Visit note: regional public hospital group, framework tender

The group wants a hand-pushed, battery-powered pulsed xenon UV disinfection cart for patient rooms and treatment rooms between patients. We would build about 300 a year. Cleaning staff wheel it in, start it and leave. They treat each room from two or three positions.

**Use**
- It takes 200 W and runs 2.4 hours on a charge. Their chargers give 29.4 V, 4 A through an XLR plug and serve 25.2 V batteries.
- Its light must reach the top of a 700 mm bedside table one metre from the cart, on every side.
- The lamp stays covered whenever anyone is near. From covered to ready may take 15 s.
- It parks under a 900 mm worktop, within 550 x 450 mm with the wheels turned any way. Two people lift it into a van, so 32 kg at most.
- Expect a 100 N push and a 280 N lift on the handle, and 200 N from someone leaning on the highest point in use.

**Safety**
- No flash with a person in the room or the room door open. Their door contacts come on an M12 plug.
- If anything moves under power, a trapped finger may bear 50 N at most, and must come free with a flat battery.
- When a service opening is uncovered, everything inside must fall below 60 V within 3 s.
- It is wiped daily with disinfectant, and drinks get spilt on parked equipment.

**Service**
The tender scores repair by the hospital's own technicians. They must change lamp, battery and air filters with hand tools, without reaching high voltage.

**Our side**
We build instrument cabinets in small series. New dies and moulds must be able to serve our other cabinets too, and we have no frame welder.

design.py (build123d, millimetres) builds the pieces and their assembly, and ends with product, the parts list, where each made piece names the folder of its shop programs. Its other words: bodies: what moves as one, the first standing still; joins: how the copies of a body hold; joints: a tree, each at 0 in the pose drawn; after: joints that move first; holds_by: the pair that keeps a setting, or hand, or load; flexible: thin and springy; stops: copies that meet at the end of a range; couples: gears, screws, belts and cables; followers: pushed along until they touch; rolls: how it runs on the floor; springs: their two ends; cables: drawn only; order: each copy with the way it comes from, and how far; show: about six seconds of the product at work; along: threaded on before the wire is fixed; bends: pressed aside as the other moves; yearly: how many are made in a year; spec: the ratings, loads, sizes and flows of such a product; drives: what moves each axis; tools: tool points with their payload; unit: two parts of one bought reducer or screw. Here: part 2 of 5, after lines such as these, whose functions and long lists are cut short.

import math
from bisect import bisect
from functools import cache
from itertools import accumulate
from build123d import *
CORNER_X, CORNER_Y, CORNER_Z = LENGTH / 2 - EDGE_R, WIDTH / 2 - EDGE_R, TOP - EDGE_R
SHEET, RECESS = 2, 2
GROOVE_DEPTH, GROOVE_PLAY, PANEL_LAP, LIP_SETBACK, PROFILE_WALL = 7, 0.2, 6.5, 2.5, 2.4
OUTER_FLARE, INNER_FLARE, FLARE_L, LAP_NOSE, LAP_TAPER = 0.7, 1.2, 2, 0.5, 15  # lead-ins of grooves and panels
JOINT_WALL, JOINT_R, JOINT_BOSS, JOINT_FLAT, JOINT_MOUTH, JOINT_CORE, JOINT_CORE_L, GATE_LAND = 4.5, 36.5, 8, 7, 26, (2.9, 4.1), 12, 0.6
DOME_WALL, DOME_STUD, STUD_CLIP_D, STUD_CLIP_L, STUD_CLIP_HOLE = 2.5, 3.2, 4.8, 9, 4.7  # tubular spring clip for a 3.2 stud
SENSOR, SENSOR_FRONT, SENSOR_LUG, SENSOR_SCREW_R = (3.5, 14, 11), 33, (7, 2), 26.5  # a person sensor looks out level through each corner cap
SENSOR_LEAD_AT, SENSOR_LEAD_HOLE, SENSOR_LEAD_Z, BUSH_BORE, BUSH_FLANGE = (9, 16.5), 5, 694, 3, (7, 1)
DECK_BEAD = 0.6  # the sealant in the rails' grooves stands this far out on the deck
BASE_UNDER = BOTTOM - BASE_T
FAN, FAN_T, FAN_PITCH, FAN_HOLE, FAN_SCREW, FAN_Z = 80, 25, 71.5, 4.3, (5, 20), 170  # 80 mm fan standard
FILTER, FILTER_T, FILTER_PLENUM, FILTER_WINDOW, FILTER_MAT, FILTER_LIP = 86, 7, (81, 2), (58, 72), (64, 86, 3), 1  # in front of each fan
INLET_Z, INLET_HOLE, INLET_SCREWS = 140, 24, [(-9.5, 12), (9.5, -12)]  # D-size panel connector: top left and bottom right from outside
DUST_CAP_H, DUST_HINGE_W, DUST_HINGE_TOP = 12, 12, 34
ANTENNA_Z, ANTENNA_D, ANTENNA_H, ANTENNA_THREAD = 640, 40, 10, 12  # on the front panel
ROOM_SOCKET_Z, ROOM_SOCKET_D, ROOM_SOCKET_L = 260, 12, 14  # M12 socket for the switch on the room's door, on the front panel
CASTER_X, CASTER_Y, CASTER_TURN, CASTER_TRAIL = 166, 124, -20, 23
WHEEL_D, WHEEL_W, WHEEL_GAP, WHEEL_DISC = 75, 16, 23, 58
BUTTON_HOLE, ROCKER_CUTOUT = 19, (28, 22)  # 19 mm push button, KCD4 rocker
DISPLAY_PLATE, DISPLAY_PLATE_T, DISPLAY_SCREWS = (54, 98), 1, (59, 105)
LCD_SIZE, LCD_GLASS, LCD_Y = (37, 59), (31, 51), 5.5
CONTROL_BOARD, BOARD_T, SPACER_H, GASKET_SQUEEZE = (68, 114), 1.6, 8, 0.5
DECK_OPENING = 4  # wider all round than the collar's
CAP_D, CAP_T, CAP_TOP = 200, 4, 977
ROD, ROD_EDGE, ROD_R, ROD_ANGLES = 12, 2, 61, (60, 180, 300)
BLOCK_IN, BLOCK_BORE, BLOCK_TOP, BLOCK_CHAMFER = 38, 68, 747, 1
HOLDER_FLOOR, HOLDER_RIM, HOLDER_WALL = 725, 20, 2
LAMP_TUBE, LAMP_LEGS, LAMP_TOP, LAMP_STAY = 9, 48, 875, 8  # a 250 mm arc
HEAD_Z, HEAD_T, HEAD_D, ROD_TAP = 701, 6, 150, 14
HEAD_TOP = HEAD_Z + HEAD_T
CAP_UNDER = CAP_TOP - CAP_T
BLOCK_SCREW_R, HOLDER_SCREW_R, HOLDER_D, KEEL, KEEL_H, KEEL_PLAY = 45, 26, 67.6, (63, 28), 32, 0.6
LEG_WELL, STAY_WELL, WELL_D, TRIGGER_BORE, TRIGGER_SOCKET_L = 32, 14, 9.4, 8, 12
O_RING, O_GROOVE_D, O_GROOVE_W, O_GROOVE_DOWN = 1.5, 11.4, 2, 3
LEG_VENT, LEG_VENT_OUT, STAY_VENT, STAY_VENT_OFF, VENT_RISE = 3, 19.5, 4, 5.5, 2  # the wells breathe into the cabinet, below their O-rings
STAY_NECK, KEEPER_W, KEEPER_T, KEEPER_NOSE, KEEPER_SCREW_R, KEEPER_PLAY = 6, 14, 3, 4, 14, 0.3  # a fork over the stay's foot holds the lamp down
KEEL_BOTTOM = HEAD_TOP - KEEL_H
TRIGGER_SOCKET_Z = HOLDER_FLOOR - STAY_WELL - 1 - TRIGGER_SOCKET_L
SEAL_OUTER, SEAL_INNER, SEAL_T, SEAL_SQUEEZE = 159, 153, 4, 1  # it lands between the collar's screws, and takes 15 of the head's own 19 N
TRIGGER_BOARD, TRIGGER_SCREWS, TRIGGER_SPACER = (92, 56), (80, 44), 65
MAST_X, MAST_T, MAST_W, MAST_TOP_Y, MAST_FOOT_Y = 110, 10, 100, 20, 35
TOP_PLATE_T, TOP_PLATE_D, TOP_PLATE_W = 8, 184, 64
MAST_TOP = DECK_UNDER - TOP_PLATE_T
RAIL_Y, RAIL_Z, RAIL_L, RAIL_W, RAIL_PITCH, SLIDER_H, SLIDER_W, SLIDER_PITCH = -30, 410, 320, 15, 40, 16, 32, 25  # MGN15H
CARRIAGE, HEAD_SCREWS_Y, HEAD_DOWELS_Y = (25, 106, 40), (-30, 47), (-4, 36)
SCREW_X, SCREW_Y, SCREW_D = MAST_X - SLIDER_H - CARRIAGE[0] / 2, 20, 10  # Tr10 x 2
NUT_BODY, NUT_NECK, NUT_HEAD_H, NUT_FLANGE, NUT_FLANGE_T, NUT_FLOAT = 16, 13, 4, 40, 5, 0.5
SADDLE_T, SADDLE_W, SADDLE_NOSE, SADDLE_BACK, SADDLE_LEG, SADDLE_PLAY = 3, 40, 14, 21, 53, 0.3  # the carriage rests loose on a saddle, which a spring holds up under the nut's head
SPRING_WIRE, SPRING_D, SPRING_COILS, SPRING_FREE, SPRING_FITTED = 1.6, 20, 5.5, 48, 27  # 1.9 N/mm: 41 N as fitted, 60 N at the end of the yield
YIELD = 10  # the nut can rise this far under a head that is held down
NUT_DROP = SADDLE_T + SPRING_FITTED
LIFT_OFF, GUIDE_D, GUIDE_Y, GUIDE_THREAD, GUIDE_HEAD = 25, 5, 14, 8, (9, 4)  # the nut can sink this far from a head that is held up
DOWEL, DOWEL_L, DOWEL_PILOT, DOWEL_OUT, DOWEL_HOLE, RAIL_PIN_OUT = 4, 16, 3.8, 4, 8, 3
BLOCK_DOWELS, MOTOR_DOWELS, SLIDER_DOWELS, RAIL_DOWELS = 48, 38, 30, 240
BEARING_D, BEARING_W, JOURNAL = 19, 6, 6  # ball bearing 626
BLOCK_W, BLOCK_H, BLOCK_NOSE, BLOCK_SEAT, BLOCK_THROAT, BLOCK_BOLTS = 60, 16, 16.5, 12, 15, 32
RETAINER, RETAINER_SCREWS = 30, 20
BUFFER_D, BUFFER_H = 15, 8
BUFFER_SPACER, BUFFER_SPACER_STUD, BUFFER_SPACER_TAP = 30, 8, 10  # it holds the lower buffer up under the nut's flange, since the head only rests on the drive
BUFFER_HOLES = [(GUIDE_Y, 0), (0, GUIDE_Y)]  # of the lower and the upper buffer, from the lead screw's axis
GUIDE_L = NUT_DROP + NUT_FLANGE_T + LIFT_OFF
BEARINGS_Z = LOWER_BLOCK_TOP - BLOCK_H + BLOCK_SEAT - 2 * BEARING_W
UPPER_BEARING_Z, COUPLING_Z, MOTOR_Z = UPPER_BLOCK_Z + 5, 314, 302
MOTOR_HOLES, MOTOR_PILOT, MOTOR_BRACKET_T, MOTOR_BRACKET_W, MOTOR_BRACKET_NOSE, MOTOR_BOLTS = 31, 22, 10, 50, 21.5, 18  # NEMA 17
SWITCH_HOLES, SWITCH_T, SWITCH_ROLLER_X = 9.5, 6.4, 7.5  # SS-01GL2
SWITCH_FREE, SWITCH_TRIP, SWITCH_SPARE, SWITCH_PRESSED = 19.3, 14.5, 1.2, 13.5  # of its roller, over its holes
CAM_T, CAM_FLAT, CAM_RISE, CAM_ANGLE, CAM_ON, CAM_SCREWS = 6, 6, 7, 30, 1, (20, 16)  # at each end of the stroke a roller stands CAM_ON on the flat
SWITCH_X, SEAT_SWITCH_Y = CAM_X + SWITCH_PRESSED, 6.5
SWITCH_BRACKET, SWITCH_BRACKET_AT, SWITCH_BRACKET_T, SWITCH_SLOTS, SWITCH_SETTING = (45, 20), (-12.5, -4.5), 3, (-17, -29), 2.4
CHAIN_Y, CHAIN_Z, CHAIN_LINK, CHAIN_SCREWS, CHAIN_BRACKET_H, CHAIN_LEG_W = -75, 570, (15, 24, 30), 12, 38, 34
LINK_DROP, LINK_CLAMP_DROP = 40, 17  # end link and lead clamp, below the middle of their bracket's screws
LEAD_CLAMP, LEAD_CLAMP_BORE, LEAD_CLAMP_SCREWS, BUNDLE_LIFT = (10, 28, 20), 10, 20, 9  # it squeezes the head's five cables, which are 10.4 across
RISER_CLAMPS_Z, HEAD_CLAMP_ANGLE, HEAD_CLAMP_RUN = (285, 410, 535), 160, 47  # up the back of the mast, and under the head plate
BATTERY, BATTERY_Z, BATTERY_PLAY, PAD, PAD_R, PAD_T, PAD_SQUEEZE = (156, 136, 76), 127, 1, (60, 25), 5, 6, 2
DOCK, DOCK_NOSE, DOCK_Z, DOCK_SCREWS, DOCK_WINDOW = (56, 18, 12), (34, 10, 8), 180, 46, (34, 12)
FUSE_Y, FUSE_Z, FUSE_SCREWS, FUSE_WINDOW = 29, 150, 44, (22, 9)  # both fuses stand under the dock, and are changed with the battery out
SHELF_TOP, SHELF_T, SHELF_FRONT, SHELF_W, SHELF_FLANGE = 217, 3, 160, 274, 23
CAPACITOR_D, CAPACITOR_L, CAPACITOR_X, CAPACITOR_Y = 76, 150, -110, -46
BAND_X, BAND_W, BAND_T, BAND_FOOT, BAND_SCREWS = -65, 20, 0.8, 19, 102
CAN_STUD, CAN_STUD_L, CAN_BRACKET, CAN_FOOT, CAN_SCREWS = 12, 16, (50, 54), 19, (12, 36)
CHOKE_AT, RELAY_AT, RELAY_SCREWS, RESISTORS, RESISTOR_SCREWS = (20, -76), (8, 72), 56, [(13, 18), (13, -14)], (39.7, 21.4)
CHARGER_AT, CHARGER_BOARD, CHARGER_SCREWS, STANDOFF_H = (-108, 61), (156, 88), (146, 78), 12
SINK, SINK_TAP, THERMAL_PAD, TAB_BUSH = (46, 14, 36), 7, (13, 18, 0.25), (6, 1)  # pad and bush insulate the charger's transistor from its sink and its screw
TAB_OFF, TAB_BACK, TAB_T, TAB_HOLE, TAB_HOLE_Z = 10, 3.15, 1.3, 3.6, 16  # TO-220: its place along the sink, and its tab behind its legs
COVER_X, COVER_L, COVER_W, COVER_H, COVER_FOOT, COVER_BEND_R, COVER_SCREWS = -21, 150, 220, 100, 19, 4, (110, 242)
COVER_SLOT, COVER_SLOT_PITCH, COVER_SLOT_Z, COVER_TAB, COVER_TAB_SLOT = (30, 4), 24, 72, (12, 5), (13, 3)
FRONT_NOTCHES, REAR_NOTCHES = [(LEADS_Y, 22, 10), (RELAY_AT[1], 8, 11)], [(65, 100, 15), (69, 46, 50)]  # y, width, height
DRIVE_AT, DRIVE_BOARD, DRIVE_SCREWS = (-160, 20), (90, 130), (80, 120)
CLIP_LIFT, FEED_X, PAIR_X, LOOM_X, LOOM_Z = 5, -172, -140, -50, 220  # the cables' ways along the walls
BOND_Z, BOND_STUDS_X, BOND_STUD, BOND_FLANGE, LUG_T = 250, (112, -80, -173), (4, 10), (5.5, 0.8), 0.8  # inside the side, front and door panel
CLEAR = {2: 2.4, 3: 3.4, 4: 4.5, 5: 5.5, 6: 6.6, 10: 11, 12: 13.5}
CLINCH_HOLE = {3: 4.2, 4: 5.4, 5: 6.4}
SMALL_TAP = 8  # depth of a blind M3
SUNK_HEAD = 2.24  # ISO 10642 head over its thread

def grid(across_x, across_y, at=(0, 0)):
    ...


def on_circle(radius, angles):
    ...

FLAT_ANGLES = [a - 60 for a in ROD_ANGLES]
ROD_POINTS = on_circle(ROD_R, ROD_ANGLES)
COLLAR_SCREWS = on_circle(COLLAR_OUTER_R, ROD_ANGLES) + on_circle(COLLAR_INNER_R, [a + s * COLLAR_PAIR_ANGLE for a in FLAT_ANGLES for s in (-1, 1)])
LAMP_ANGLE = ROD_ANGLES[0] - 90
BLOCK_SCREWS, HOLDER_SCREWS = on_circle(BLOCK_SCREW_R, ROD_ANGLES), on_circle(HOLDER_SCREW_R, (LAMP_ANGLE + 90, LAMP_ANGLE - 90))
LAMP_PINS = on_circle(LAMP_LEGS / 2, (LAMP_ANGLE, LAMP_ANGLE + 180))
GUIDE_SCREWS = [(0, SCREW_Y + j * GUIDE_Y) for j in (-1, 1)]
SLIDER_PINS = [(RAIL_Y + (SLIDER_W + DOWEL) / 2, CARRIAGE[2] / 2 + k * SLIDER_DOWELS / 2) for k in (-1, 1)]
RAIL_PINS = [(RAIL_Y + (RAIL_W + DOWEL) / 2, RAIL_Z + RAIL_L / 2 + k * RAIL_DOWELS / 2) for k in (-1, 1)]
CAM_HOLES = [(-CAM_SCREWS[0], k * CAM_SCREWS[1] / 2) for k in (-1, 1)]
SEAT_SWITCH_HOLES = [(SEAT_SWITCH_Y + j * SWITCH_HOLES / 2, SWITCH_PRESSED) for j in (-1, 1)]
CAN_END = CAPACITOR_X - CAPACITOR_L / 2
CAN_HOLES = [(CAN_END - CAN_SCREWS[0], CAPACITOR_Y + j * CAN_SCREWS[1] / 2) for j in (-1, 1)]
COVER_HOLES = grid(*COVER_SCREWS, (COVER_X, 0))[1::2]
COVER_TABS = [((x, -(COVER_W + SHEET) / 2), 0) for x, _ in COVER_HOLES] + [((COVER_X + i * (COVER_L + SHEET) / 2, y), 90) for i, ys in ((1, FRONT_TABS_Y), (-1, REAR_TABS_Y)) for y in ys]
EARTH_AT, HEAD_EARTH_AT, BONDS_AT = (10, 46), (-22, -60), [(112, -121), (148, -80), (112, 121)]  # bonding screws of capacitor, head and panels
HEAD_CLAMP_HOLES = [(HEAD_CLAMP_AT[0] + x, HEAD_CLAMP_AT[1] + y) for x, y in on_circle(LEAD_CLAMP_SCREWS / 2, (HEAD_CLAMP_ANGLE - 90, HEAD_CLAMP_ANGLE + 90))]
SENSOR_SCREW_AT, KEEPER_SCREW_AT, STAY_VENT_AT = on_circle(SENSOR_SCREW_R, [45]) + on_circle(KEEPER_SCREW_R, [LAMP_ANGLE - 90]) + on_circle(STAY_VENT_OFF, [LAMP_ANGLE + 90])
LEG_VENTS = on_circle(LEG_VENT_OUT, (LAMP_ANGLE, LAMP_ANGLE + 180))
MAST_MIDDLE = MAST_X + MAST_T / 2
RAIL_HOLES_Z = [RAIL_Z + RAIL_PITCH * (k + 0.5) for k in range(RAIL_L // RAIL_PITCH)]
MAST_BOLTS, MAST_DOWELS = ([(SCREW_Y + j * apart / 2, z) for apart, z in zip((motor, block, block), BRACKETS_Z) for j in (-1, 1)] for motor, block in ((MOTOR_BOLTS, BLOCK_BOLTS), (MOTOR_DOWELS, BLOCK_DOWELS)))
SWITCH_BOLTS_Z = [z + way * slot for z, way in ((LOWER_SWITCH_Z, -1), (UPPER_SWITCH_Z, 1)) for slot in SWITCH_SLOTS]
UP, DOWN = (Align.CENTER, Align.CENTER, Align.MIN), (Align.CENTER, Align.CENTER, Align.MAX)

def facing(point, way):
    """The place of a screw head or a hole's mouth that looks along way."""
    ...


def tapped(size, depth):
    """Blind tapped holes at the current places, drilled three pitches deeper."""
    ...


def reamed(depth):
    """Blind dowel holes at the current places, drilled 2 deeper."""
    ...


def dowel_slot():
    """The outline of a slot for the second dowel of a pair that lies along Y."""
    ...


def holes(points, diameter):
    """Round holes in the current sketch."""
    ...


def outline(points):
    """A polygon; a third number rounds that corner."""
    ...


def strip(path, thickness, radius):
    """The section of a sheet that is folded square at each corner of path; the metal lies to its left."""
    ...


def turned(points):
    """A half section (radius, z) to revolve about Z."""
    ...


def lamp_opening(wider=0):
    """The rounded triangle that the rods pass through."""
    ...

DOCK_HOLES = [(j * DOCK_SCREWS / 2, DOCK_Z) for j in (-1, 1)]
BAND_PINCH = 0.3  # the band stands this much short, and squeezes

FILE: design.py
def make_capacitor_band():
    r, t = CAPACITOR_D / 2, BAND_T
    centre = r - BAND_PINCH
    with BuildPart() as part:
        with BuildSketch(Plane.YZ):
            with Locations((0, centre)):
                Circle(r + t)
                Circle(r, mode=Mode.SUBTRACT)
                Rectangle(4 * r, 2 * r, align=(Align.CENTER, Align.MAX), mode=Mode.SUBTRACT)
            add(strip([(-r - BAND_FOOT, 0), (-r, 0), (-r, centre)], t, t))
            add(strip([(r, centre), (r, 0), (r + BAND_FOOT, 0)], t, t))
        extrude(amount=BAND_W / 2, both=True)
        with Locations((0, -BAND_SCREWS / 2), (0, BAND_SCREWS / 2)):
            Hole(CLEAR[4] / 2)
    return part.part


def make_capacitor_bracket():
    """An angle that takes the stud in the bottom of the can; x = 0 is the face against it."""
    with BuildPart() as part:
        extrude(Plane.XZ * strip([(-CAN_FOOT, 0), (0, 0), (0, CAN_BRACKET[1])], SHEET, SHEET), CAN_BRACKET[0] / 2, both=True)
        with Locations(*[(x - CAN_END, y - CAPACITOR_Y) for x, y in CAN_HOLES]):
            Hole(CLEAR[4] / 2)
        with Locations(facing((0, 0, CAPACITOR_D / 2), (1, 0, 0))):
            Hole(CLEAR[CAN_STUD] / 2)
    return part.part


def make_high_voltage_cover():
    """A box with a closed roof. Tabs stand in the shelf's slots, and the one foot is on the door's side."""
    x, y, relief = COVER_L / 2, COVER_W / 2, COVER_BEND_R + 1
    with BuildPart() as part:
        extrude(Plane.YZ * strip([(-y, 0), (-y, COVER_H), (y, COVER_H), (y, 0), (y + COVER_FOOT, 0)], SHEET, COVER_BEND_R), x - relief, both=True)
        extrude(Plane.XZ * strip([(-x, 0), (-x, COVER_H), (x, COVER_H), (x, 0)], SHEET, COVER_BEND_R), y - relief, both=True)
        with Locations(*[Location((u - COVER_X, v), angle) for (u, v), angle in COVER_TABS]):
            Box(COVER_TAB[0], SHEET, COVER_TAB[1], align=DOWN)
        with Locations(*[(u - COVER_X, v) for u, v in COVER_HOLES]):
            Hole(CLEAR[4] / 2)
        with BuildSketch(Plane.XZ):
            with Locations((0, COVER_SLOT_Z)), GridLocations(COVER_SLOT_PITCH, 1, 5, 1):
                SlotOverall(*COVER_SLOT, rotation=90)
        extrude(amount=y + SHEET, both=True, mode=Mode.SUBTRACT)
        for way, notches in ((1, FRONT_NOTCHES), (-1, REAR_NOTCHES)):
            with BuildSketch(Plane.YZ.offset(way * x)):
                for middle, width, height in notches:
                    with Locations((middle, 0)):
                        RectangleRounded(width, 2 * height, 3)
                if way < 0:
                    with Locations((CAPACITOR_Y, 0)):
                        SlotCenterToCenter(CAPACITOR_D, CAPACITOR_D + 4, rotation=90)
            extrude(amount=way * SHEET, mode=Mode.SUBTRACT)
    return part.part


# ---- Lift ----
MAST_H = MAST_TOP - SHELF_TOP
MAST_TAP = 14
MAST_FACE_TAPS = [(RAIL_Y, z) for z in RAIL_HOLES_Z] + grid(SLIDER_PITCH, SLIDER_PITCH, (RAIL_Y, CHAIN_Z)) + [(RAIL_Y + j * LEAD_CLAMP_SCREWS / 2, z) for z in RISER_CLAMPS_Z for j in (-1, 1)]


def make_mast():
    """Flat bar, standing on z = 0 with the rail's face at x = 0."""
    with BuildPart() as part:
        Box(MAST_T, MAST_W, MAST_H, align=(Align.MIN, Align.CENTER, Align.MIN))
        for points, diameter in ((MAST_FACE_TAPS, 3), (MAST_BOLTS, CLEAR[5]), (MAST_DOWELS + RAIL_PINS, DOWEL)):
            with Locations(*[facing((0, y, z - SHELF_TOP), (-1, 0, 0)) for y, z in points]):
                Hole(diameter / 2, MAST_T)
        with Locations(*[facing((MAST_T / 2, j * y, z), (0, 0, way)) for y, z, way in ((MAST_FOOT_Y, 0, -1), (MAST_TOP_Y, MAST_H, 1)) for j in (-1, 1)]):
            tapped(5, MAST_TAP)
        with Locations(*[facing((MAST_T / 2, MAST_W / 2, z - SHELF_TOP), (0, 1, 0)) for z in SWITCH_BOLTS_Z]):
            tapped(3, SMALL_TAP)
    return part.part


MAST_HEAD = [(MAST_MIDDLE, j * MAST_TOP_Y) for j in (-1, 1)]


def make_top_plate():
    with BuildPart() as part:
        with BuildSketch() as sketch:
            Circle(TOP_PLATE_D / 2)
            RectangleRounded(MAST_X + MAST_T + 5, TOP_PLATE_W, 6, align=(Align.MIN, Align.CENTER))
            add(lamp_opening(DECK_OPENING / 2), mode=Mode.SUBTRACT)
            holes(COLLAR_SCREWS, 4)
        extrude(amount=TOP_PLATE_T)
        with Locations(*[(x, y, TOP_PLATE_T) for x, y in MAST_HEAD]):
            CounterSinkHole(CLEAR[5] / 2, 5 * SUNK_HEAD / 2, counter_sink_angle=90)
    return part.part


MAST_REACH = MAST_X - SCREW_X
BRACKET_TAP = 12
BLOCK_SLOT, MOTOR_SLOT = (Plane((MAST_REACH, apart / 2, high / 2), x_dir=(0, 0, -1), z_dir=(1, 0, 0)) for apart, high in ((BLOCK_DOWELS, BLOCK_H), (MOTOR_DOWELS, MOTOR_BRACKET_T)))


def make_bearing_block():
    """About the lead screw's axis, with the seat open upward."""
    with BuildPart() as part:
        with Locations((-BLOCK_NOSE, 0, 0)):
            Box(BLOCK_NOSE + MAST_REACH, BLOCK_W, BLOCK_H, align=(Align.MIN, Align.CENTER, Align.MIN))
        with Locations((0, 0, BLOCK_H)):
            CounterBoreHole(BLOCK_THROAT / 2, BEARING_D / 2, BLOCK_SEAT)
            Cone(BEARING_D / 2, BEARING_D / 2 + 0.5, 0.5, align=DOWN, mode=Mode.SUBTRACT)
            with Locations(*grid(RETAINER_SCREWS, RETAINER_SCREWS)):
                tapped(3, SMALL_TAP)
            with Locations(*BUFFER_HOLES):
                Hole(4 / 2)
        with Locations(*[facing((MAST_REACH, j * BLOCK_BOLTS / 2, BLOCK_H / 2), (1, 0, 0)) for j in (-1, 1)]):
            tapped(5, BRACKET_TAP)
        with Locations(facing((MAST_REACH, -BLOCK_DOWELS / 2, BLOCK_H / 2), (1, 0, 0))):
            reamed(DOWEL_HOLE)
        extrude(BLOCK_SLOT * dowel_slot(), -DOWEL_HOLE, mode=Mode.SUBTRACT)
    return part.part


def make_retainer():
    with BuildPart() as part:
        with BuildSketch():
            RectangleRounded(RETAINER, RETAINER, 3)
            holes([(0, 0)], BLOCK_THROAT)
            holes(grid(RETAINER_SCREWS, RETAINER_SCREWS), CLEAR[3])
        extrude(amount=SHEET)
    return part.part


def make_motor_bracket():
    with BuildPart() as part:
        with Locations((-MOTOR_BRACKET_NOSE, 0, 0)):
            Box(MOTOR_BRACKET_NOSE + MAST_REACH, MOTOR_BRACKET_W, MOTOR_BRACKET_T, align=(Align.MIN, Align.CENTER, Align.MIN))
        Hole(MOTOR_PILOT / 2)
        Cone(MOTOR_PILOT / 2 + 0.5, MOTOR_PILOT / 2, 0.5, align=UP, mode=Mode.SUBTRACT)
        with Locations(*grid(MOTOR_HOLES, MOTOR_HOLES)):
            Hole(CLEAR[3] / 2)
        with Locations(*[facing((MAST_REACH, j * MOTOR_BOLTS / 2, MOTOR_BRACKET_T / 2), (1, 0, 0)) for j in (-1, 1)]):
            tapped(5, BRACKET_TAP)
        with Locations(facing((MAST_REACH, -MOTOR_DOWELS / 2, MOTOR_BRACKET_T / 2), (1, 0, 0))):
            reamed(DOWEL_HOLE)
        extrude(MOTOR_SLOT * dowel_slot(), -DOWEL_HOLE, mode=Mode.SUBTRACT)
    return part.part


NUT_BORE, GUIDE_TAP, SWITCH_TAP = NUT_BODY + 2 * NUT_FLOAT, 10, 5


def make_carriage():
    """Joins slider and head plate, each against two dowels, and rests on the nut's saddle; x = 0 is the lead screw's axis."""
    x, y, high = CARRIAGE[0] / 2, CARRIAGE[1] / 2, CARRIAGE[2]
    with BuildPart() as part:
        Box(*CARRIAGE, align=UP)
        with Locations((0, SCREW_Y, 0)):
            Hole(NUT_BORE / 2)
            Cone(NUT_BORE / 2 + 0.5, NUT_BORE / 2, 0.5, align=UP, mode=Mode.SUBTRACT)
        with Locations(*[facing((u, v, 0), (0, 0, -1)) for u, v in GUIDE_SCREWS]):
            tapped(4, GUIDE_TAP)
        with Locations(*[(0, v, high) for v in HEAD_SCREWS_Y]):
            tapped(5, BRACKET_TAP)
        with Locations(*[(0, v, high) for v in HEAD_DOWELS_Y], *[facing((x, v, z), (1, 0, 0)) for v, z in SLIDER_PINS]):
            reamed(DOWEL_L - DOWEL_OUT)
        with Locations(*[facing((0, v, z), (1, 0, 0)) for v, z in grid(SLIDER_PITCH, SLIDER_PITCH, (RAIL_Y, high / 2))]):
            Hole(CLEAR[3] / 2)
        with Locations(*[facing((x + u, y, high / 2 + z), (0, 1, 0)) for u, z in CAM_HOLES]):
            tapped(3, SMALL_TAP)
        with Locations(*[facing((-x, v, z), (-1, 0, 0)) for v, z in SEAT_SWITCH_HOLES]):
            tapped(2, SWITCH_TAP)
    return part.part


JAM_SWITCH_AT = (-SWITCH_ROLLER_X, -NUT_DROP - NUT_FLANGE_T - SWITCH_PRESSED)
JAM_SWITCH_HOLES = [(JAM_SWITCH_AT[0] + j * SWITCH_HOLES / 2, JAM_SWITCH_AT[1]) for j in (-1, 1)]


def make_nut_saddle():
    """It slips sideways into the nut's neck, and the guide screws lock it there. Its leg carries the jam switch, under the nut's flange; its top lies on z = 0."""
    slot = NUT_NECK + 2 * SADDLE_PLAY
    with BuildPart() as part:
        extrude(Plane.XZ * strip([(-SADDLE_BACK, -SADDLE_LEG), (-SADDLE_BACK, -SADDLE_T), (SADDLE_NOSE, -SADDLE_T)], SADDLE_T, SADDLE_T), SADDLE_W / 2, both=True)
        with BuildSketch():
            with Locations((SADDLE_NOSE, 0)):
                SlotCenterToCenter(2 * SADDLE_NOSE, slot)
            with Locations((0, -GUIDE_Y), (0, GUIDE_Y)):
                Circle(GUIDE_D / 2 + NUT_FLOAT)
        extrude(amount=-SADDLE_T, mode=Mode.SUBTRACT)
        with Locations(*[facing((-SADDLE_BACK, y, z), (1, 0, 0)) for y, z in JAM_SWITCH_HOLES]):
            Hole(2 / 2, SADDLE_T)
    return part.part


def make_yield_spring():
    with BuildPart() as part:
        with BuildSketch():
            Circle(SPRING_D / 2)
            Circle(SPRING_D / 2 - SPRING_WIRE, mode=Mode.SUBTRACT)
        extrude(amount=SPRING_FITTED)
    return part.part


def make_switch_cam():
    """It passes the limit switches sideways, so that no overrun can crush them; its flat lies on x = 0."""
    foot = CAM_FLAT / 2 + CAM_RISE / math.tan(math.radians(CAM_ANGLE))
    half = [(0, CAM_FLAT / 2), (-CAM_RISE, foot), (-CARRIAGE[0], foot)]
    with BuildPart() as part:
        with BuildSketch():
            add(outline(half + [(x, -y) for x, y in half[::-1]]))
            holes(CAM_HOLES, CLEAR[3])
        extrude(amount=CAM_T)
    return part.part


SWITCH_PLATE_HOLES = [(i * SWITCH_HOLES / 2, 0) for i in (-1, 1)]


def make_switch_bracket():
    """About the switch's holes; its slots set the switch toward the cam."""
    with BuildPart() as part:
        with BuildSketch():
            with Locations(SWITCH_BRACKET_AT):
                RectangleRounded(*SWITCH_BRACKET, 2)
            with Locations(*[(slot, SWITCH_X - MAST_MIDDLE) for slot in SWITCH_SLOTS]):
                SlotCenterToCenter(SWITCH_SETTING, CLEAR[3], rotation=90, mode=Mode.SUBTRACT)
            holes(SWITCH_PLATE_HOLES, 2)
        extrude(amount=SWITCH_BRACKET_T)
    return part.part


CHAIN_PLATE_HOLES = [(CHAIN_Y - RAIL_Y, k * CHAIN_SCREWS / 2 - LINK_DROP) for k in (-1, 1)] + [(CHAIN_Y - RAIL_Y + j * LEAD_CLAMP_SCREWS / 2, -LINK_CLAMP_DROP) for j in (-1, 1)]


def make_chain_bracket():
    """Its leg carries an end link of the drag chain, and the clamp that takes the cables' pull there."""
    half, foot = CHAIN_BRACKET_H / 2, -LINK_DROP - CHAIN_LINK[2] / 2
    outer, inner = (CHAIN_Y - RAIL_Y + j * CHAIN_LEG_W / 2 for j in (-1, 1))
    with BuildPart() as part:
        with BuildSketch():
            add(outline([(x, y, 3) for x, y in ((half, -half), (half, half), (outer, half), (outer, foot), (inner, foot), (inner, -half))]))
            holes(grid(SLIDER_PITCH, SLIDER_PITCH), CLEAR[3])
            holes(CHAIN_PLATE_HOLES, CLINCH_HOLE[3])
        extrude(amount=SHEET)
    return part.part

# ---- Lamp head ----
def make_head_plate():
    front = SCREW_X + CARRIAGE[0] / 2 - 1
    with BuildPart() as part:
        with BuildSketch():
            Circle(HEAD_D / 2)
            RectangleRounded(front, CARRIAGE[1], 3, align=(Align.MIN, Align.CENTER))
            with Locations((front, SCREW_Y)):
                SlotCenterToCenter(2 * (front - SCREW_X), SCREW_D + 4, mode=Mode.SUBTRACT)
            SlotOverall(*[side + KEEL_PLAY for side in KEEL], rotation=LAMP_ANGLE, mode=Mode.SUBTRACT)
            holes([(SCREW_X, HEAD_DOWELS_Y[0])], DOWEL)
            with Locations((SCREW_X, HEAD_DOWELS_Y[1])):
                add(dowel_slot(), mode=Mode.SUBTRACT)
            holes(ROD_POINTS + [(SCREW_X, y) for y in HEAD_SCREWS_Y], CLEAR[5])
            holes(BLOCK_SCREWS + HOLDER_SCREWS, CLEAR[4])
            holes(grid(*TRIGGER_SCREWS) + HEAD_CLAMP_HOLES, 3)
            holes([HEAD_EARTH_AT], 4)
        extrude(amount=HEAD_T)
    return part.part


def make_rod():
    length = CAP_UNDER - HEAD_TOP
    with BuildPart() as part:
        with BuildSketch():
            RectangleRounded(ROD, ROD, ROD_EDGE)
        extrude(amount=length)
        with Locations(facing((0, 0, 0), (0, 0, -1)), facing((0, 0, length), (0, 0, 1))):
            tapped(5, ROD_TAP)
    return part.part


BLOCK_TAP = 12


def make_lamp_block():
    """The black insulator between the rods; its cut corners keep them square."""
    with BuildPart() as part:
        with BuildSketch():
            Polygon(*on_circle(2 * BLOCK_IN, ROD_ANGLES), align=None)
            Polygon(*on_circle(2 * (ROD_R - ROD / 2 - 0.15), FLAT_ANGLES), align=None, mode=Mode.INTERSECT)
            Circle(BLOCK_BORE / 2, mode=Mode.SUBTRACT)
        extrude(amount=BLOCK_TOP - HEAD_TOP)
        chamfer(part.edges().group_by(Axis.Z)[-1], BLOCK_CHAMFER)
        with Locations(*[facing((x, y, 0), (0, 0, -1)) for x, y in BLOCK_SCREWS]):
            tapped(4, BLOCK_TAP)
    return part.part


def make_lamp_holder():
    """A closed cup. Its keel passes the head plate and holds the sockets, at the bottom of wells that O-rings seal from above; each well has a vent."""
    floor = HOLDER_FLOOR - HEAD_TOP
    r, seat, top = HOLDER_D / 2, HOLDER_D / 2 - HOLDER_WALL, floor + HOLDER_RIM
    with BuildPart() as part:
        with BuildSketch():
            SlotOverall(*KEEL, rotation=LAMP_ANGLE)
        extrude(amount=-KEEL_H)
        chamfer(part.edges().group_by(Axis.Z)[0], 1)
        revolve(turned([(0, 0), (r, 0), (r, top), (seat, top), (seat, floor), (0, floor)]))
        for points, depth, thread_d in ((LAMP_PINS, LEG_WELL, 6), ([(0, 0)], STAY_WELL, 4)):
            with Locations(*[(x, y, floor) for x, y in points]):
                Cylinder(WELL_D / 2, depth, align=DOWN, mode=Mode.SUBTRACT)
                Cylinder(thread_d / 2, floor + KEEL_H, align=DOWN, mode=Mode.SUBTRACT)
                with Locations((0, 0, -O_GROOVE_DOWN)):
                    Cylinder(O_GROOVE_D / 2, O_GROOVE_W, align=DOWN, mode=Mode.SUBTRACT)
        with Locations((0, 0, -KEEL_H)):
            Cylinder(TRIGGER_BORE / 2, TRIGGER_SOCKET_Z - KEEL_BOTTOM, align=UP, mode=Mode.SUBTRACT)
        with Locations((*STAY_VENT_AT, -KEEL_H)):
            Cylinder(STAY_VENT / 2, KEEL_H + floor - STAY_WELL + VENT_RISE, align=UP, mode=Mode.SUBTRACT)
        with Locations(*[facing((x, y, floor - LEG_WELL + VENT_RISE), (*STAY_VENT_AT, 0)) for x, y in LEG_VENTS]):
            Hole(LEG_VENT / 2)
        with Locations(*[facing((x, y, 0), (0, 0, -1)) for x, y in HOLDER_SCREWS], (*KEEPER_SCREW_AT, floor)):
            tapped(4, BLOCK_TAP)
    return part.part


def make_lamp_keeper():
    """A fork on the cup's floor, round the neck of the lamp's stay."""
    with BuildPart() as part:
        with BuildSketch():
            with Locations((0, -KEEPER_SCREW_R)):
                Circle(KEEPER_W / 2)
                Rectangle(KEEPER_W, KEEPER_SCREW_R + KEEPER_NOSE, align=(Align.CENTER, Align.MIN))
                Circle(CLEAR[4] / 2, mode=Mode.SUBTRACT)
            with Locations((0, KEEPER_NOSE)):
                SlotCenterToCenter(2 * KEEPER_NOSE, STAY_NECK + 2 * KEEPER_PLAY, rotation=90, mode=Mode.SUBTRACT)
        extrude(amount=KEEPER_T)
    return part.part


def make_cap():
    with BuildPart() as part:
        Cylinder(CAP_D / 2, CAP_T, align=UP)
        chamfer(part.edges().filter_by(GeomType.CIRCLE), 0.5)
        with Locations(*[(x, y, CAP_T) for x, y in ROD_POINTS]):
            CounterSinkHole(CLEAR[5] / 2, 5 * SUNK_HEAD / 2, counter_sink_angle=90)
    return part.part


def make_cap_seal():
    with BuildPart() as part:
        with BuildSketch():
            Circle(SEAL_OUTER / 2)
            Circle(SEAL_INNER / 2, mode=Mode.SUBTRACT)
        extrude(amount=SEAL_T)
    return part.part


# ---- Circuit boards, bare ----
def bare_board(size, screws):
    with BuildPart() as part:
        with BuildSketch():
            RectangleRounded(*size, 2)
            holes(grid(*screws), 3.2)
        extrude(amount=BOARD_T)
    return part.part


def make_control_board():
    return bare_board(CONTROL_BOARD, DISPLAY_SCREWS)


def make_drive_board():
    return bare_board(DRIVE_BOARD, DRIVE_SCREWS)


def make_charger_board():
    return bare_board(CHARGER_BOARD, CHARGER_SCREWS)


def make_trigger_board():
    return bare_board(TRIGGER_BOARD, TRIGGER_SCREWS)


# ---- Standard parts ----
HEADS = {"ISO4762": {2: (3.8, 2), 3: (5.5, 3), 4: (7, 4), 5: (8.5, 5), 6: (10, 6)}, "ISO7380": {3: (5.7, 1.65), 4: (7.6, 2.2), 5: (9.5, 2.75)}}
KEYS = {"ISO4762": {2: 1.5, 3: 2.5, 4: 3, 5: 4, 6: 5}, "ISO7380": {3: 2, 4: 2.5, 5: 3}, "ISO10642": {4: 2.5, 5: 3}, "ISO4026": {4: 2, 5: 2.5}}
NUTS = {"ISO4032 M3": (3, 5.5, 2.4, 0), "ISO4032 M4": (4, 7, 3.2, 0), "ISO4032 M6": (6, 10, 5.2, 0), "ISO4032 M12": (12, 18, 10.8, 0), "ISO7040 M6": (6, 10, 5.2, 1.8), "ISO7040 M10": (10, 16, 8.4, 3)}
CLINCH_BODY = {3: (6.3, 1.5), 4: (7.9, 2), 5: (8.7, 2)}
FAN_FIXING, DOWEL_PIN, GUIDE_SCREW = f"self-tapping fan screw {FAN_SCREW[0]}x{FAN_SCREW[1]}", f"ISO2338 {DOWEL}x{DOWEL_L}", f"socket shoulder screw M4, shoulder {GUIDE_D}x{GUIDE_L}"


def hexagon(across_flats, z, height, mode=Mode.ADD):
    extrude(Plane.XY.offset(z) * outline(on_circle(across_flats / math.sqrt(3), range(0, 360, 60))), height, dir=(0, 0, 1), mode=mode)


def lathe_shape(points):
    with BuildPart() as part:
        revolve(turned(points))
    return part.part


def tube(outer, inner, height):
    return lathe_shape([(inner / 2, 0), (outer / 2, 0), (outer / 2, height), (inner / 2, height)])


def screw(name):
    standard, size = name.split(" M")
    d, length = map(int, size.split("x"))
    r, tip = d / 2, 0.12 * d
    points, top = [(0, -length), (r - tip, -length), (r, tip - length)], 0
    if standard in HEADS:
        across, top = HEADS[standard][d]
        crown = [(across / 2, 0.9 * top), (0.45 * across, top)] if standard == "ISO4762" else [(across / 2, 0.15 * top), (0.45 * across, 0.4 * top), (0.34 * across, 0.75 * top), (0.22 * across, top)]
        points += [(r, 0), (across / 2, 0), *crown]
    else:
        points += [(r, r - SUNK_HEAD * r), (SUNK_HEAD * r, 0)] if standard == "ISO10642" else [(r, 0)]
    with BuildPart() as part:
        revolve(turned(points + [(0, top)]))
        hexagon(KEYS[standard][d], top - 0.4 * d, 0.4 * d, Mode.SUBTRACT)
    return part.part


def nut(name):
    d, across, height, collar = NUTS[name]
    with BuildPart() as part:
        hexagon(across, 0, height)
        revolve(turned([(0, 0), (across / 2, 0), (0.6 * across, 0.14 * height), (0.6 * across, 0.86 * height), (across / 2, height), (0, height)]), mode=Mode.INTERSECT)
        if collar:
            Cylinder(0.46 * across, height + collar, align=UP)
        Hole(d / 2)
    return part.part


def clinch_nut(name):
    d = int(name.split(" M")[1])
    shank, (across, height) = CLINCH_HOLE[d] / 2, CLINCH_BODY[d]
    return lathe_shape([(d / 2, -0.9), (shank, -0.9), (shank, 0), (across / 2, 0), (across / 2, height), (d / 2, height)])


def tapping_screw(d, length, head, height, point):
    """A pan head with a cross recess."""
    with BuildPart() as part:
        revolve(turned([(0, -length), (0.3, -length), (d / 2, point - length), (d / 2, 0), (head / 2, 0), (head / 2, 0.55 * height), (0.33 * head, height), (0, height)]))
        with Locations((0, 0, height)), PolarLocations(0, 2, angular_range=180):
            Box(0.5 * head, 0.7, 0.6 * height, align=DOWN, mode=Mode.SUBTRACT)
    return part.part


def shoulder_screw():
    """Its shoulder bears on z = 0."""
    head, top = GUIDE_HEAD[0] / 2, GUIDE_L + GUIDE_HEAD[1]
    with BuildPart() as part:
        revolve(turned([(0, -GUIDE_THREAD), (1.5, -GUIDE_THREAD), (2, 0.5 - GUIDE_THREAD), (2, 0), (GUIDE_D / 2, 0), (GUIDE_D / 2, GUIDE_L), (head, GUIDE_L), (head, top), (0, top)]))
        hexagon(2.5, top - 2.5, 2.5, Mode.SUBTRACT)
    return part.part


def dowel():
    r = DOWEL / 2
    return lathe_shape([(0, 0), (r - 0.4, 0), (r, 0.4), (r, DOWEL_L - 0.4), (r - 0.4, DOWEL_L), (0, DOWEL_L)])


def spring_clip():
    """A slit tube, which springs together in its hole and grips the stud."""
    with BuildPart() as part:
        add(tube(STUD_CLIP_D, DOME_STUD, STUD_CLIP_L))
        Box(STUD_CLIP_D, 0.6, STUD_CLIP_L, align=(Align.MIN, Align.CENTER, Align.MIN), mode=Mode.SUBTRACT)
    return part.part


def o_ring():
    with BuildPart() as part:
        Torus((LAMP_TUBE + O_RING) / 2, O_RING / 2)
    return part.part


def fastener(name):
    if name == FAN_FIXING:
        return tapping_screw(*FAN_SCREW, 7, 1.6, 1.5)
    if name == GUIDE_SCREW:
        return shoulder_screw()
    return dowel() if name.startswith("ISO2338") else clinch_nut(name) if name.startswith("CLINCH") else nut(name) if name in NUTS else screw(name)


# ---- Bought units, to their catalogue sizes ----
FORK_TOP, STEM_PIN, AXLE_D = BASE_UNDER - 5.5, 12, 8


def caster_stem():
    return lathe_shape([(0, 66), (STEM_PIN / 2 - 0.03, 66), (STEM_PIN / 2 - 0.03, FORK_TOP), (14, FORK_TOP), (14, BASE_UNDER), (5, BASE_UNDER), (5, BASE_UNDER + 24), (4, BASE_UNDER + 25), (0, BASE_UNDER + 25)])


def caster_fork(pedal):
    """The body between the twin wheels, trailing toward +X."""
    axle = WHEEL_D / 2
    with BuildPart() as part:
        with BuildSketch(Plane.XZ):
            with Locations((CASTER_TRAIL, axle)):
                Circle(axle - 3)
            add(outline([(-11, axle), (CASTER_TRAIL + axle - 4, axle), (CASTER_TRAIL + axle - 4, 72, 20), (10, 92), (-11, 92)]))
            if pedal:
                add(outline([(50, 54), (64, 56), (72, 62, 2), (71, 69, 2), (46, 74)]))
        extrude(amount=WHEEL_GAP / 2 - 0.3, both=True)
        revolve(turned([(0, 76), (14, 76), (17, 80), (17, FORK_TOP - 2), (15, FORK_TOP), (0, FORK_TOP)]))
        if pedal:
            extrude(Plane.XZ * outline([(59, 59), (72, 62, 2), (71, 69, 2), (57, 70)]), 14, both=True)
        with Locations((0, 0, 65.5)):
            Cylinder(STEM_PIN / 2, 40, align=UP, mode=Mode.SUBTRACT)
        with Locations((CASTER_TRAIL, 0, axle)):
            Cylinder(AXLE_D / 2, WHEEL_GAP, rotation=(90, 0, 0), mode=Mode.SUBTRACT)
    return part.part


DISC_SEAT = WHEEL_GAP / 2 + WHEEL_W - 2


def caster_wheel():
    """Twin wheels on one axle along Z."""
    inner, outer = WHEEL_GAP / 2, WHEEL_GAP / 2 + WHEEL_W
    half = [(AXLE_D / 2 - 0.03, inner), (WHEEL_D / 2, inner, 3), (WHEEL_D / 2, outer, 6), (WHEEL_DISC / 2, outer), (WHEEL_DISC / 2, DISC_SEAT), (0, DISC_SEAT)]
    return lathe_shape([(p[0], -p[1], *p[2:]) for p in half[::-1]] + half)


def caster_disc():
    return lathe_shape([(0, 0), (WHEEL_DISC / 2, 0), (WHEEL_DISC / 2, 2.2), (WHEEL_DISC / 2 - 3, 3), (0, 3)])


def fan():
    with BuildPart() as part:
        with BuildSketch():
            RectangleRounded(FAN, FAN, 4)
            holes([(0, 0)], FAN - 3)
            holes(grid(FAN_PITCH, FAN_PITCH), FAN_HOLE)
        extrude(amount=FAN_T)
        with Locations((0, 0, 3)):
            Cylinder(16, FAN_T - 3, align=UP)
        with Locations((0, 0, FAN_T)):
            Box(FAN - 1, 3, 2, align=DOWN)
            Box(3, FAN - 1, 2, align=DOWN)
        with Locations((0, 0, FAN_T / 2)), PolarLocations(25, 7):
            Box(22, 20, 1.2, rotation=(40, 0, 0))
    return part.part


MAT_PLACE = Pos(0, (FILTER - FILTER_WINDOW[1]) / 2 - FILTER_MAT[2], FILTER_PLENUM[1] + FILTER_LIP)


def filter_frame():
    """It lies against the wall on z = 0; its mat pulls out toward +Y."""
    with BuildPart() as part:
        with BuildSketch():
            RectangleRounded(FILTER, FILTER, 4)
            Rectangle(*FILTER_WINDOW, mode=Mode.SUBTRACT)
            holes(grid(FAN_PITCH, FAN_PITCH), CLEAR[FAN_SCREW[0]])
        extrude(amount=FILTER_T)
        Cylinder(FILTER_PLENUM[0] / 2, FILTER_PLENUM[1], align=UP, mode=Mode.SUBTRACT)
        with Locations(MAT_PLACE):
            Box(*FILTER_MAT, align=UP, mode=Mode.SUBTRACT)
    return part.part


INLET_DEPTH = 24


def charge_inlet():
    """Its flange lies on z = 0; the dust cap is shut, and hangs on a hinge above it."""
    with BuildPart() as part:
        with BuildSketch():
            RectangleRounded(26, 31, 3.5)
            holes(INLET_SCREWS, CLEAR[3])
        extrude(amount=2)
        revolve(turned([(0, -INLET_DEPTH), (11.8, -INLET_DEPTH), (11.8, 0), (12, 0), (12, DUST_CAP_H, 3), (0, DUST_CAP_H)]))
        extrude(Plane.YZ * outline([(0, 0), (DUST_HINGE_TOP, 0), (DUST_HINGE_TOP, DUST_CAP_H - 3, 5), (0, DUST_CAP_H - 1)]), DUST_HINGE_W / 2, both=True)
    return part.part


def antenna():
    """A low dome on a bulkhead thread along -Z."""
    return lathe_shape([(0, -ANTENNA_THREAD), (3, -ANTENNA_THREAD), (3, 0), (ANTENNA_D / 2, 0), (ANTENNA_D / 2, ANTENNA_H, 6), (0, ANTENNA_H)])


def room_socket():
    r = ROOM_SOCKET_D / 2
    return lathe_shape([(0, -ROOM_SOCKET_L), (r, -ROOM_SOCKET_L), (r, 0), (r + 2, 0), (r + 2, 2), (r, 2), (r, 9), (r - 2, 9), (r - 2, 2), (0, 2)])


def radar():
    """It stands on z = 0 by a lug behind it, with the lug's screw on the Z axis, and looks along X."""
    front = SENSOR_FRONT - SENSOR_SCREW_R
    with BuildPart() as part:
        with BuildSketch():
            Circle(SENSOR_LUG[0] / 2)
            Rectangle(front, SENSOR_LUG[0], align=(Align.MIN, Align.CENTER))
        extrude(amount=SENSOR_LUG[1])
        with Locations((front, 0, 0)):
            Box(*SENSOR, align=(Align.MAX, Align.CENTER, Align.MIN))
        Hole(CLEAR[3] / 2)
    return part.part


def lead_bush():
    """It lines a corner joint's wall, with its flange under z = 0."""
    bore, body, flange, below = BUSH_BORE / 2, SENSOR_LEAD_HOLE / 2, BUSH_FLANGE[0] / 2, -BUSH_FLANGE[1]
    return lathe_shape([(bore, below), (flange, below), (flange, 0), (body, 0), (body, JOINT_WALL), (bore, JOINT_WALL)])


def deck_seal():
    """A bead that fills the flared mouth of each rail's groove, from corner cap to corner cap; the deck's top lies on z = 0."""
    with BuildPart() as part:
        for turn, out, half in ((0, CORNER_Y, CORNER_X), (90, CORNER_X, CORNER_Y), (180, CORNER_Y, CORNER_X), (270, CORNER_X, CORNER_Y)):
            bead = outline([(out - DECK_BEAD, 0), (out + FLARE_L, 0), (out + FLARE_L, GROOVE_PLAY), (out, GROOVE_PLAY + OUTER_FLARE)])
            extrude(Rot(0, 0, turn) * (Plane.YZ * bead), half, both=True)
    return part.part


def weld_stud():
    r, flange, tip = BOND_STUD[0] / 2, BOND_FLANGE[0] / 2, BOND_STUD[1]
    return lathe_shape([(0, 0), (flange, 0), (flange, BOND_FLANGE[1]), (r, BOND_FLANGE[1]), (r, tip - 0.5), (r - 0.5, tip), (0, tip)])


BUTTON_DEPTH = 30


def button():
    return lathe_shape([(0, -BUTTON_DEPTH), (7, -BUTTON_DEPTH), (7, -18), (BUTTON_HOLE / 2, -18), (BUTTON_HOLE / 2, 0), (11, 0), (11, 1), (9.5, 2.2), (7.4, 2.2), (7.4, 1), (7, 1), (7, 2.6), (0, 2.8)])


def panel_nut(across, bore):
    with BuildPart() as part:
        hexagon(across, 0, 3)
        Hole(bore / 2)
    return part.part


ROCKER_TABS, ROCKER_DEPTH = grid(14, 11), 30


def rocker():
    x, y = ROCKER_CUTOUT[0] / 2 - 0.1, ROCKER_CUTOUT[1] / 2 - 0.1
    with BuildPart() as part:
        with BuildSketch():
            RectangleRounded(34, 27, 1.5)
        extrude(amount=4)
        extrude(Plane.XZ * outline([(-15, 4), (15, 4), (15, 8, 1), (-13, 17, 1.5)]), y + 0.5, both=True)
        Box(2 * x - 4, 2 * y, 20, align=DOWN)
        for i in (-1, 1):
            extrude(Plane.XZ * outline([(i * u, z) for u, z in [(x, 0), (x, -SHEET), (x + 0.6, -SHEET - 0.05), (x - 0.4, -9), (x - 2, -15), (x - 2, -12), (x - 1.2, -9), (x - 0.9, 0)]]), 6, both=True)
        with Locations(*[(u, v, -20) for u, v in ROCKER_TABS]):
            Box(0.8, 6.3, ROCKER_DEPTH - 20, align=DOWN)
    return part.part


def lcd():
    with BuildPart() as part:
        Box(*LCD_SIZE, SPACER_H + SHEET, align=UP)
        Box(*LCD_GLASS, SPACER_H + SHEET + DISPLAY_PLATE_T / 2, align=UP)
    return part.part


DOCK_LUGS_Y, DOCK_LUG_L, DOCK_THREAD, DOCK_PIN, DOCK_PIN_OUT = (-12, -4, 4, 12), 8, 8, 3, 7  # plus and minus, to the load and from the charger


def battery():
    """Its socket is in the rear end, and a recess for the fingers in the front one."""
    x = BATTERY[0] / 2
    with BuildPart() as part:
        Box(*BATTERY, align=UP)
        fillet(part.edges(), 4)
        with Locations(Plane((-x, 0, DOCK_Z - BATTERY_Z), x_dir=(0, 1, 0), z_dir=(1, 0, 0))):
            Box(DOCK_NOSE[0] + 0.4, DOCK_NOSE[1] + 0.4, DOCK_NOSE[2] + 1, align=UP, mode=Mode.SUBTRACT)
            with Locations(*[(y, 0) for y in DOCK_LUGS_Y]):
                Cylinder(DOCK_PIN / 2, DOCK_NOSE[2] + DOCK_PIN_OUT + 1, align=UP, mode=Mode.SUBTRACT)
        with Locations((x, 0, BATTERY[2] - 15)):
            Box(24, 60, 14, mode=Mode.SUBTRACT)
    return part.part


def battery_dock():
    """Its back lies on z = 0; the tapered nose floats, and finds the battery's socket."""
    with BuildPart() as part:
        Box(*DOCK, align=UP)
        with Locations((0, 0, DOCK[2])):
            Box(*DOCK_NOSE, align=UP)
        chamfer(part.edges().group_by(Axis.Z)[-1], 2)
        with Locations(*[(x, 0, 0) for x in DOCK_LUGS_Y]):
            Hole(DOCK_PIN / 2)
        with Locations(*[(x, 0, 0) for x, _ in DOCK_HOLES]):
            Cylinder(3 / 2, DOCK_THREAD, align=UP, mode=Mode.SUBTRACT)
    return part.part


def dock_contact():
    """A crimp barrel behind the dock, and a pin that stands out of its nose."""
    r, tip = DOCK_PIN / 2, DOCK[2] + DOCK_NOSE[2] + DOCK_PIN_OUT
    return lathe_shape([(0, -DOCK_LUG_L), (r + 1, -DOCK_LUG_L), (r + 1, 0), (r, 0), (r, tip - 2), (r - 1, tip), (0, tip)])


FUSE_EAR, FUSE_TABS, FUSE_DEPTH = 8, 14, 28


def fuse_holder():
    """For the back of a panel, which lies on z = 0; its ears have threaded inserts."""
    with BuildPart() as part:
        Box(FUSE_SCREWS + 10, 16, FUSE_EAR, align=DOWN)
        Box(30, 16, 20, align=DOWN)
        with GridLocations(FUSE_TABS, 1, 2, 1):
            Box(0.8, 6.3, FUSE_DEPTH, align=DOWN)
        Box(14.5, 0.66, 7, align=DOWN, mode=Mode.SUBTRACT)
        with GridLocations(FUSE_SCREWS, 1, 2, 1):
            Hole(3 / 2)
    return part.part


def fuse():
    with BuildPart() as part:
        Box(19, 5, 12, align=UP)
        Box(14.5, 0.7, 6.5, align=DOWN)
    return part.part


CAPACITOR_STUDS, CAPACITOR_STUD_L = 36, 22


def capacitor():
    """Its axis is Z, with the two terminals at the top and a stud in its bottom."""
    with BuildPart() as part:
        Cylinder(CAPACITOR_D / 2, CAPACITOR_L)
        fillet(part.edges().filter_by(GeomType.CIRCLE), 3)
        Cylinder(CAN_STUD / 2, CAPACITOR_L / 2 + CAN_STUD_L, align=DOWN)
        with Locations(*[(0, j * CAPACITOR_STUDS / 2, CAPACITOR_L / 2) for j in (-1, 1)]):
            Cone(9, 7, 10, align=UP)
            Cylinder(3.2, CAPACITOR_STUD_L, align=UP)
    return part.part


CHOKE_H, CHOKE_LUG = 46, 16


def choke():
    with BuildPart() as part:
        revolve(turned([(CLEAR[5] / 2, 0), (25, 0), (25, 3), (23, 3), (23, CHOKE_H - 3), (25, CHOKE_H - 3), (25, CHOKE_H), (CLEAR[5] / 2, CHOKE_H)]))
        with Locations((-CHOKE_LUG, 0, CHOKE_H), (CHOKE_LUG, 0, CHOKE_H)):
            Box(3, 7, 9, align=UP)
    return part.part


RELAY_H, RELAY_LUG = 30, 14


def dump_relay():
    with BuildPart() as part:
        Box(RELAY_SCREWS + 12, 24, 3, align=UP)
        Box(44, 24, RELAY_H, align=UP)
        with Locations(*[(i * RELAY_LUG, 0, RELAY_H) for i in (-1, 1)]):
            Cylinder(3, 8, align=UP)
        with Locations((-RELAY_SCREWS / 2, 0), (RELAY_SCREWS / 2, 0)):
            Hole(CLEAR[4] / 2)
    return part.part


RESISTOR_L = 70


def dump_resistor():
    with BuildPart() as part:
        Box(50, 14, 16, align=UP)
        with Locations(*grid(*RESISTOR_SCREWS)[::3]):
            Box(10, 8, 2.5, align=UP)
            Hole(CLEAR[3] / 2)
        with Locations((0, 0, 9)):
            Cylinder(1.2, RESISTOR_L, rotation=(0, 90, 0))
    return part.part


def transformer():
    with BuildPart() as part:
        Box(40, 42, 5, align=UP)
        with Locations((0, 0, 21)):
            Box(13, 39, 32)
            Box(26, 39, 13)
            Cylinder(14, 26, rotation=(90, 0, 0))
    return part.part


def heat_sink():
    with BuildPart() as part:
        Box(*SINK, align=UP)
        with Locations((0, 2, 0)), GridLocations(6.4, 1, 7, 1):
            Box(4.6, 10, SINK[2], align=UP, mode=Mode.SUBTRACT)
        with Locations(facing((TAB_OFF, -SINK[1] / 2, TAB_HOLE_Z), (0, -1, 0))):
            Cylinder(3 / 2, SINK_TAP, align=DOWN, mode=Mode.SUBTRACT)
    return part.part


def transistor():
    """A TO-220 that stands on its legs, with its tab toward +Y."""
    with BuildPart() as part:
        with Locations((0, TAB_BACK, 3.5)):
            Box(10, TAB_T, 15.5, align=(Align.CENTER, Align.MAX, Align.MIN))
            Box(10, 4.4, 9, align=(Align.CENTER, Align.MAX, Align.MIN))
        with GridLocations(2.54, 1, 3, 1):
            Box(1.4, 0.5, 3.5, align=UP)
        with Locations(facing((0, 0, TAB_HOLE_Z), (0, 1, 0))):
            Hole(TAB_HOLE / 2)
    return part.part


def thermal_pad():
    """It lies in the XZ plane, behind the tab, with its hole on the Y axis."""
    with BuildPart() as part:
        with BuildSketch(Plane.XZ):
            with Locations((0, 4)):
                Rectangle(*THERMAL_PAD[:2], align=(Align.CENTER, Align.MAX))
            holes([(0, 0)], 3.1)
        extrude(amount=-THERMAL_PAD[2])
    return part.part


def tab_bush():
    """Its flange lies on z = 0, and its collar lines the tab's hole."""
    bore, collar, flange, below = 3.1 / 2, TAB_HOLE / 2 - 0.05, TAB_BUSH[0] / 2, 0.1 - TAB_T
    return lathe_shape([(bore, below), (collar, below), (collar, 0), (flange, 0), (flange, TAB_BUSH[1]), (bore, TAB_BUSH[1])])


TRIGGER_COIL_H = 14


def rail():
    """Its back lies on x = 0."""
    with BuildPart() as part:
        Box(10, RAIL_W, RAIL_L, align=(Align.MAX, Align.CENTER, Align.MIN))
        with Locations((-7.5, -7.5, 0), (-7.5, 7.5, 0)):
            Box(2.4, 2.4, RAIL_L, align=UP, mode=Mode.SUBTRACT)
        with Locations(*[facing((-10, 0, z - RAIL_Z), (-1, 0, 0)) for z in RAIL_HOLES_Z]):
            CounterBoreHole(1.75, 3, 4.5)
    return part.part


def slider():
    with BuildPart() as part:
        with Locations((-10, 0, 0)):
            Box(12, SLIDER_W, 58.8)
        Box(20.08, 15.08, 58.8, mode=Mode.SUBTRACT)
        with Locations((-7.5, -7.5, 0), (-7.5, 7.5, 0)):
            Box(2.32, 2.32, 58.8)
        with Locations(*[facing((-SLIDER_H, y, z), (-1, 0, 0)) for y, z in grid(SLIDER_PITCH, SLIDER_PITCH)]):
            Cylinder(1.5, 4, align=DOWN, mode=Mode.SUBTRACT)
    return part.part


SCREW_END, LOCK_THREAD, SHAFT_FLAT, COUPLING_SCREWS_Z = COUPLING_Z + 13, 10, 2, (4, 21)


def with_flat(points, start, length):
    """A turned shaft with a flat for the coupling's set screw."""
    with BuildPart() as part:
        revolve(turned(points))
        with Locations((-SHAFT_FLAT, 0, start)):
            Box(2, 5, length, align=(Align.MAX, Align.CENTER, Align.MIN), mode=Mode.SUBTRACT)
    return part.part


def lead_screw():
    """Its ends are turned for the bearings, the lock nut and the coupling; z is the height over the floor."""
    r, j, shoulder = SCREW_D / 2, JOURNAL / 2, BEARINGS_Z + 2 * BEARING_W
    top = UPPER_BEARING_Z + BEARING_W + 1
    return with_flat([(0, SCREW_END), (2.2, SCREW_END), (2.5, SCREW_END + 0.3), (2.5, BEARINGS_Z - LOCK_THREAD), (j, BEARINGS_Z - LOCK_THREAD + 0.5), (j, shoulder), (r, shoulder), (r, UPPER_BEARING_Z), (j, UPPER_BEARING_Z), (j, top - 0.4), (j - 0.4, top), (0, top)], SCREW_END, 12)


def lead_nut():
    """The top of its flange lies on z = 0. The two guide screws keep it from turning, and leave it free to find the screw; the saddle slides on its neck."""
    bore, body, neck, flange = SCREW_D / 2 + 0.04, NUT_BODY / 2, NUT_NECK / 2, NUT_FLANGE / 2
    shoulder, top = SPRING_FITTED - YIELD, NUT_DROP + NUT_HEAD_H
    with BuildPart() as part:
        revolve(turned([(bore, -NUT_FLANGE_T), (flange, -NUT_FLANGE_T), (flange, 0), (body, 0), (body, shoulder), (neck, shoulder), (neck, NUT_DROP), (body, NUT_DROP),
                        (body, top - 1), (body - 1, top), (bore, top)]))
        with Locations((0, -GUIDE_Y), (0, GUIDE_Y)):
            Hole(GUIDE_D / 2 + NUT_FLOAT)
    return part.part


MOTOR_L = 48


def motor():
    with BuildPart() as part:
        Box(42.3, 42.3, MOTOR_L, align=DOWN)
        chamfer(part.edges().filter_by(Axis.Z), 4)
        Cylinder(MOTOR_PILOT / 2 - 0.03, 2, align=UP)
        with Locations((0, 24, 6 - MOTOR_L)):
            Box(16, 7, 8)
        with Locations((0, 0, 2)):
            Hole(2.53, MOTOR_L - 2)
        with Locations(*grid(MOTOR_HOLES, MOTOR_HOLES)):
            Cylinder(1.5, 4.5, align=DOWN, mode=Mode.SUBTRACT)
    return part.part


def motor_shaft():
    return with_flat([(0, 4 - MOTOR_L), (2.5, 4 - MOTOR_L), (2.5, 23.6), (2.1, 24), (0, 24)], 9, 15)


def coupling():
    with BuildPart() as part:
        add(tube(19, 5, 25))
        with Locations(*[(0, 0, z) for z in (8.5, 10.5, 12.5, 14.5, 16.5)]):
            add(tube(20, 13, 0.6), mode=Mode.SUBTRACT)
        with Locations(*[facing((0, 0, z), (-1, 0, 0)) for z in COUPLING_SCREWS_Z]):
            Cylinder(2, 10, align=UP, mode=Mode.SUBTRACT)
    return part.part


def buffer():
    return lathe_shape([(0, -8), (2, -8), (2, 0), (BUFFER_D / 2, 0), (BUFFER_D / 2, BUFFER_H, 1.5), (0, BUFFER_H)])

def buffer_spacer():
    """It stands on z = 0, with its stud below."""
    with BuildPart() as part:
        hexagon(7, 0, BUFFER_SPACER)
        Cylinder(4 / 2, BUFFER_SPACER_STUD, align=DOWN)
        with Locations((0, 0, BUFFER_SPACER)):
            Cylinder(4 / 2, BUFFER_SPACER_TAP, align=DOWN, mode=Mode.SUBTRACT)
    return part.part


SWITCH_FACE, SWITCH_TAIL, SWITCH_PIVOT, SWITCH_ARM, SWITCH_ROLLER = 7.3, 6.2, (-8.3, 0, 8.5), 16, 4.8


def limit_switch():
    """About its mounting holes, with the lever toward +Z."""
    with BuildPart() as part:
        with Locations((0, 0, SWITCH_FACE)):
            Box(19.8, SWITCH_T, 10.2, align=DOWN)
        with Locations(facing(SWITCH_PIVOT, (0, 1, 0))):
            Box(3, 3, SWITCH_T)
            Box(3, 3, 3.7, mode=Mode.SUBTRACT)
            Hole(0.53)
        with GridLocations(8, 1, 3, 1):
            Box(0.5, 3, SWITCH_TAIL, align=DOWN)
        with Locations(*[facing((i * SWITCH_HOLES / 2, 0, 0), (0, 1, 0)) for i in (-1, 1)]):
            Hole(CLEAR[2] / 2)
    return part.part


def switch_lever():
    """From its pin along X to its roller."""
    with BuildPart() as part:
        Box(SWITCH_ARM, 3.6, 0.3, align=(Align.MIN, Align.CENTER, Align.CENTER))
        for x, d, width in ((0, 1, SWITCH_T), (0, 1.8, 3.6), (SWITCH_ARM, SWITCH_ROLLER, 3.2)):
            with Locations(facing((x, 0, 0), (0, 1, 0))):
                Cylinder(d / 2, width)
    return part.part


def lever_angle(reach):
    """How far the lever stands up when its roller's top is at reach."""
    return math.degrees(math.asin((reach - SWITCH_ROLLER / 2 - SWITCH_PIVOT[2]) / SWITCH_ARM))


def cable_clip():
    """The cables pass along Y."""
    with BuildPart() as part:
        Box(19, 19, 1.5, align=UP)
        Box(17, 8, 2 * CLIP_LIFT, align=UP)
        with Locations((0, 0, CLIP_LIFT)):
            Box(14, 8, 2 * CLIP_LIFT - 3, mode=Mode.SUBTRACT)
    return part.part


def chain_end():
    """The drag chain's end link: its floor lies on x = 0 and it is open toward -X."""
    with BuildPart() as part:
        Box(*CHAIN_LINK, align=(Align.MAX, Align.CENTER, Align.CENTER))
        with Locations((-2, 0, 0)):
            Box(CHAIN_LINK[0], CHAIN_LINK[1] - 4, CHAIN_LINK[2], align=(Align.MAX, Align.CENTER, Align.CENTER), mode=Mode.SUBTRACT)
        with Locations(*[facing((0, 0, k * CHAIN_SCREWS / 2), (-1, 0, 0)) for k in (-1, 1)]):
            Hole(CLEAR[3] / 2)
    return part.part
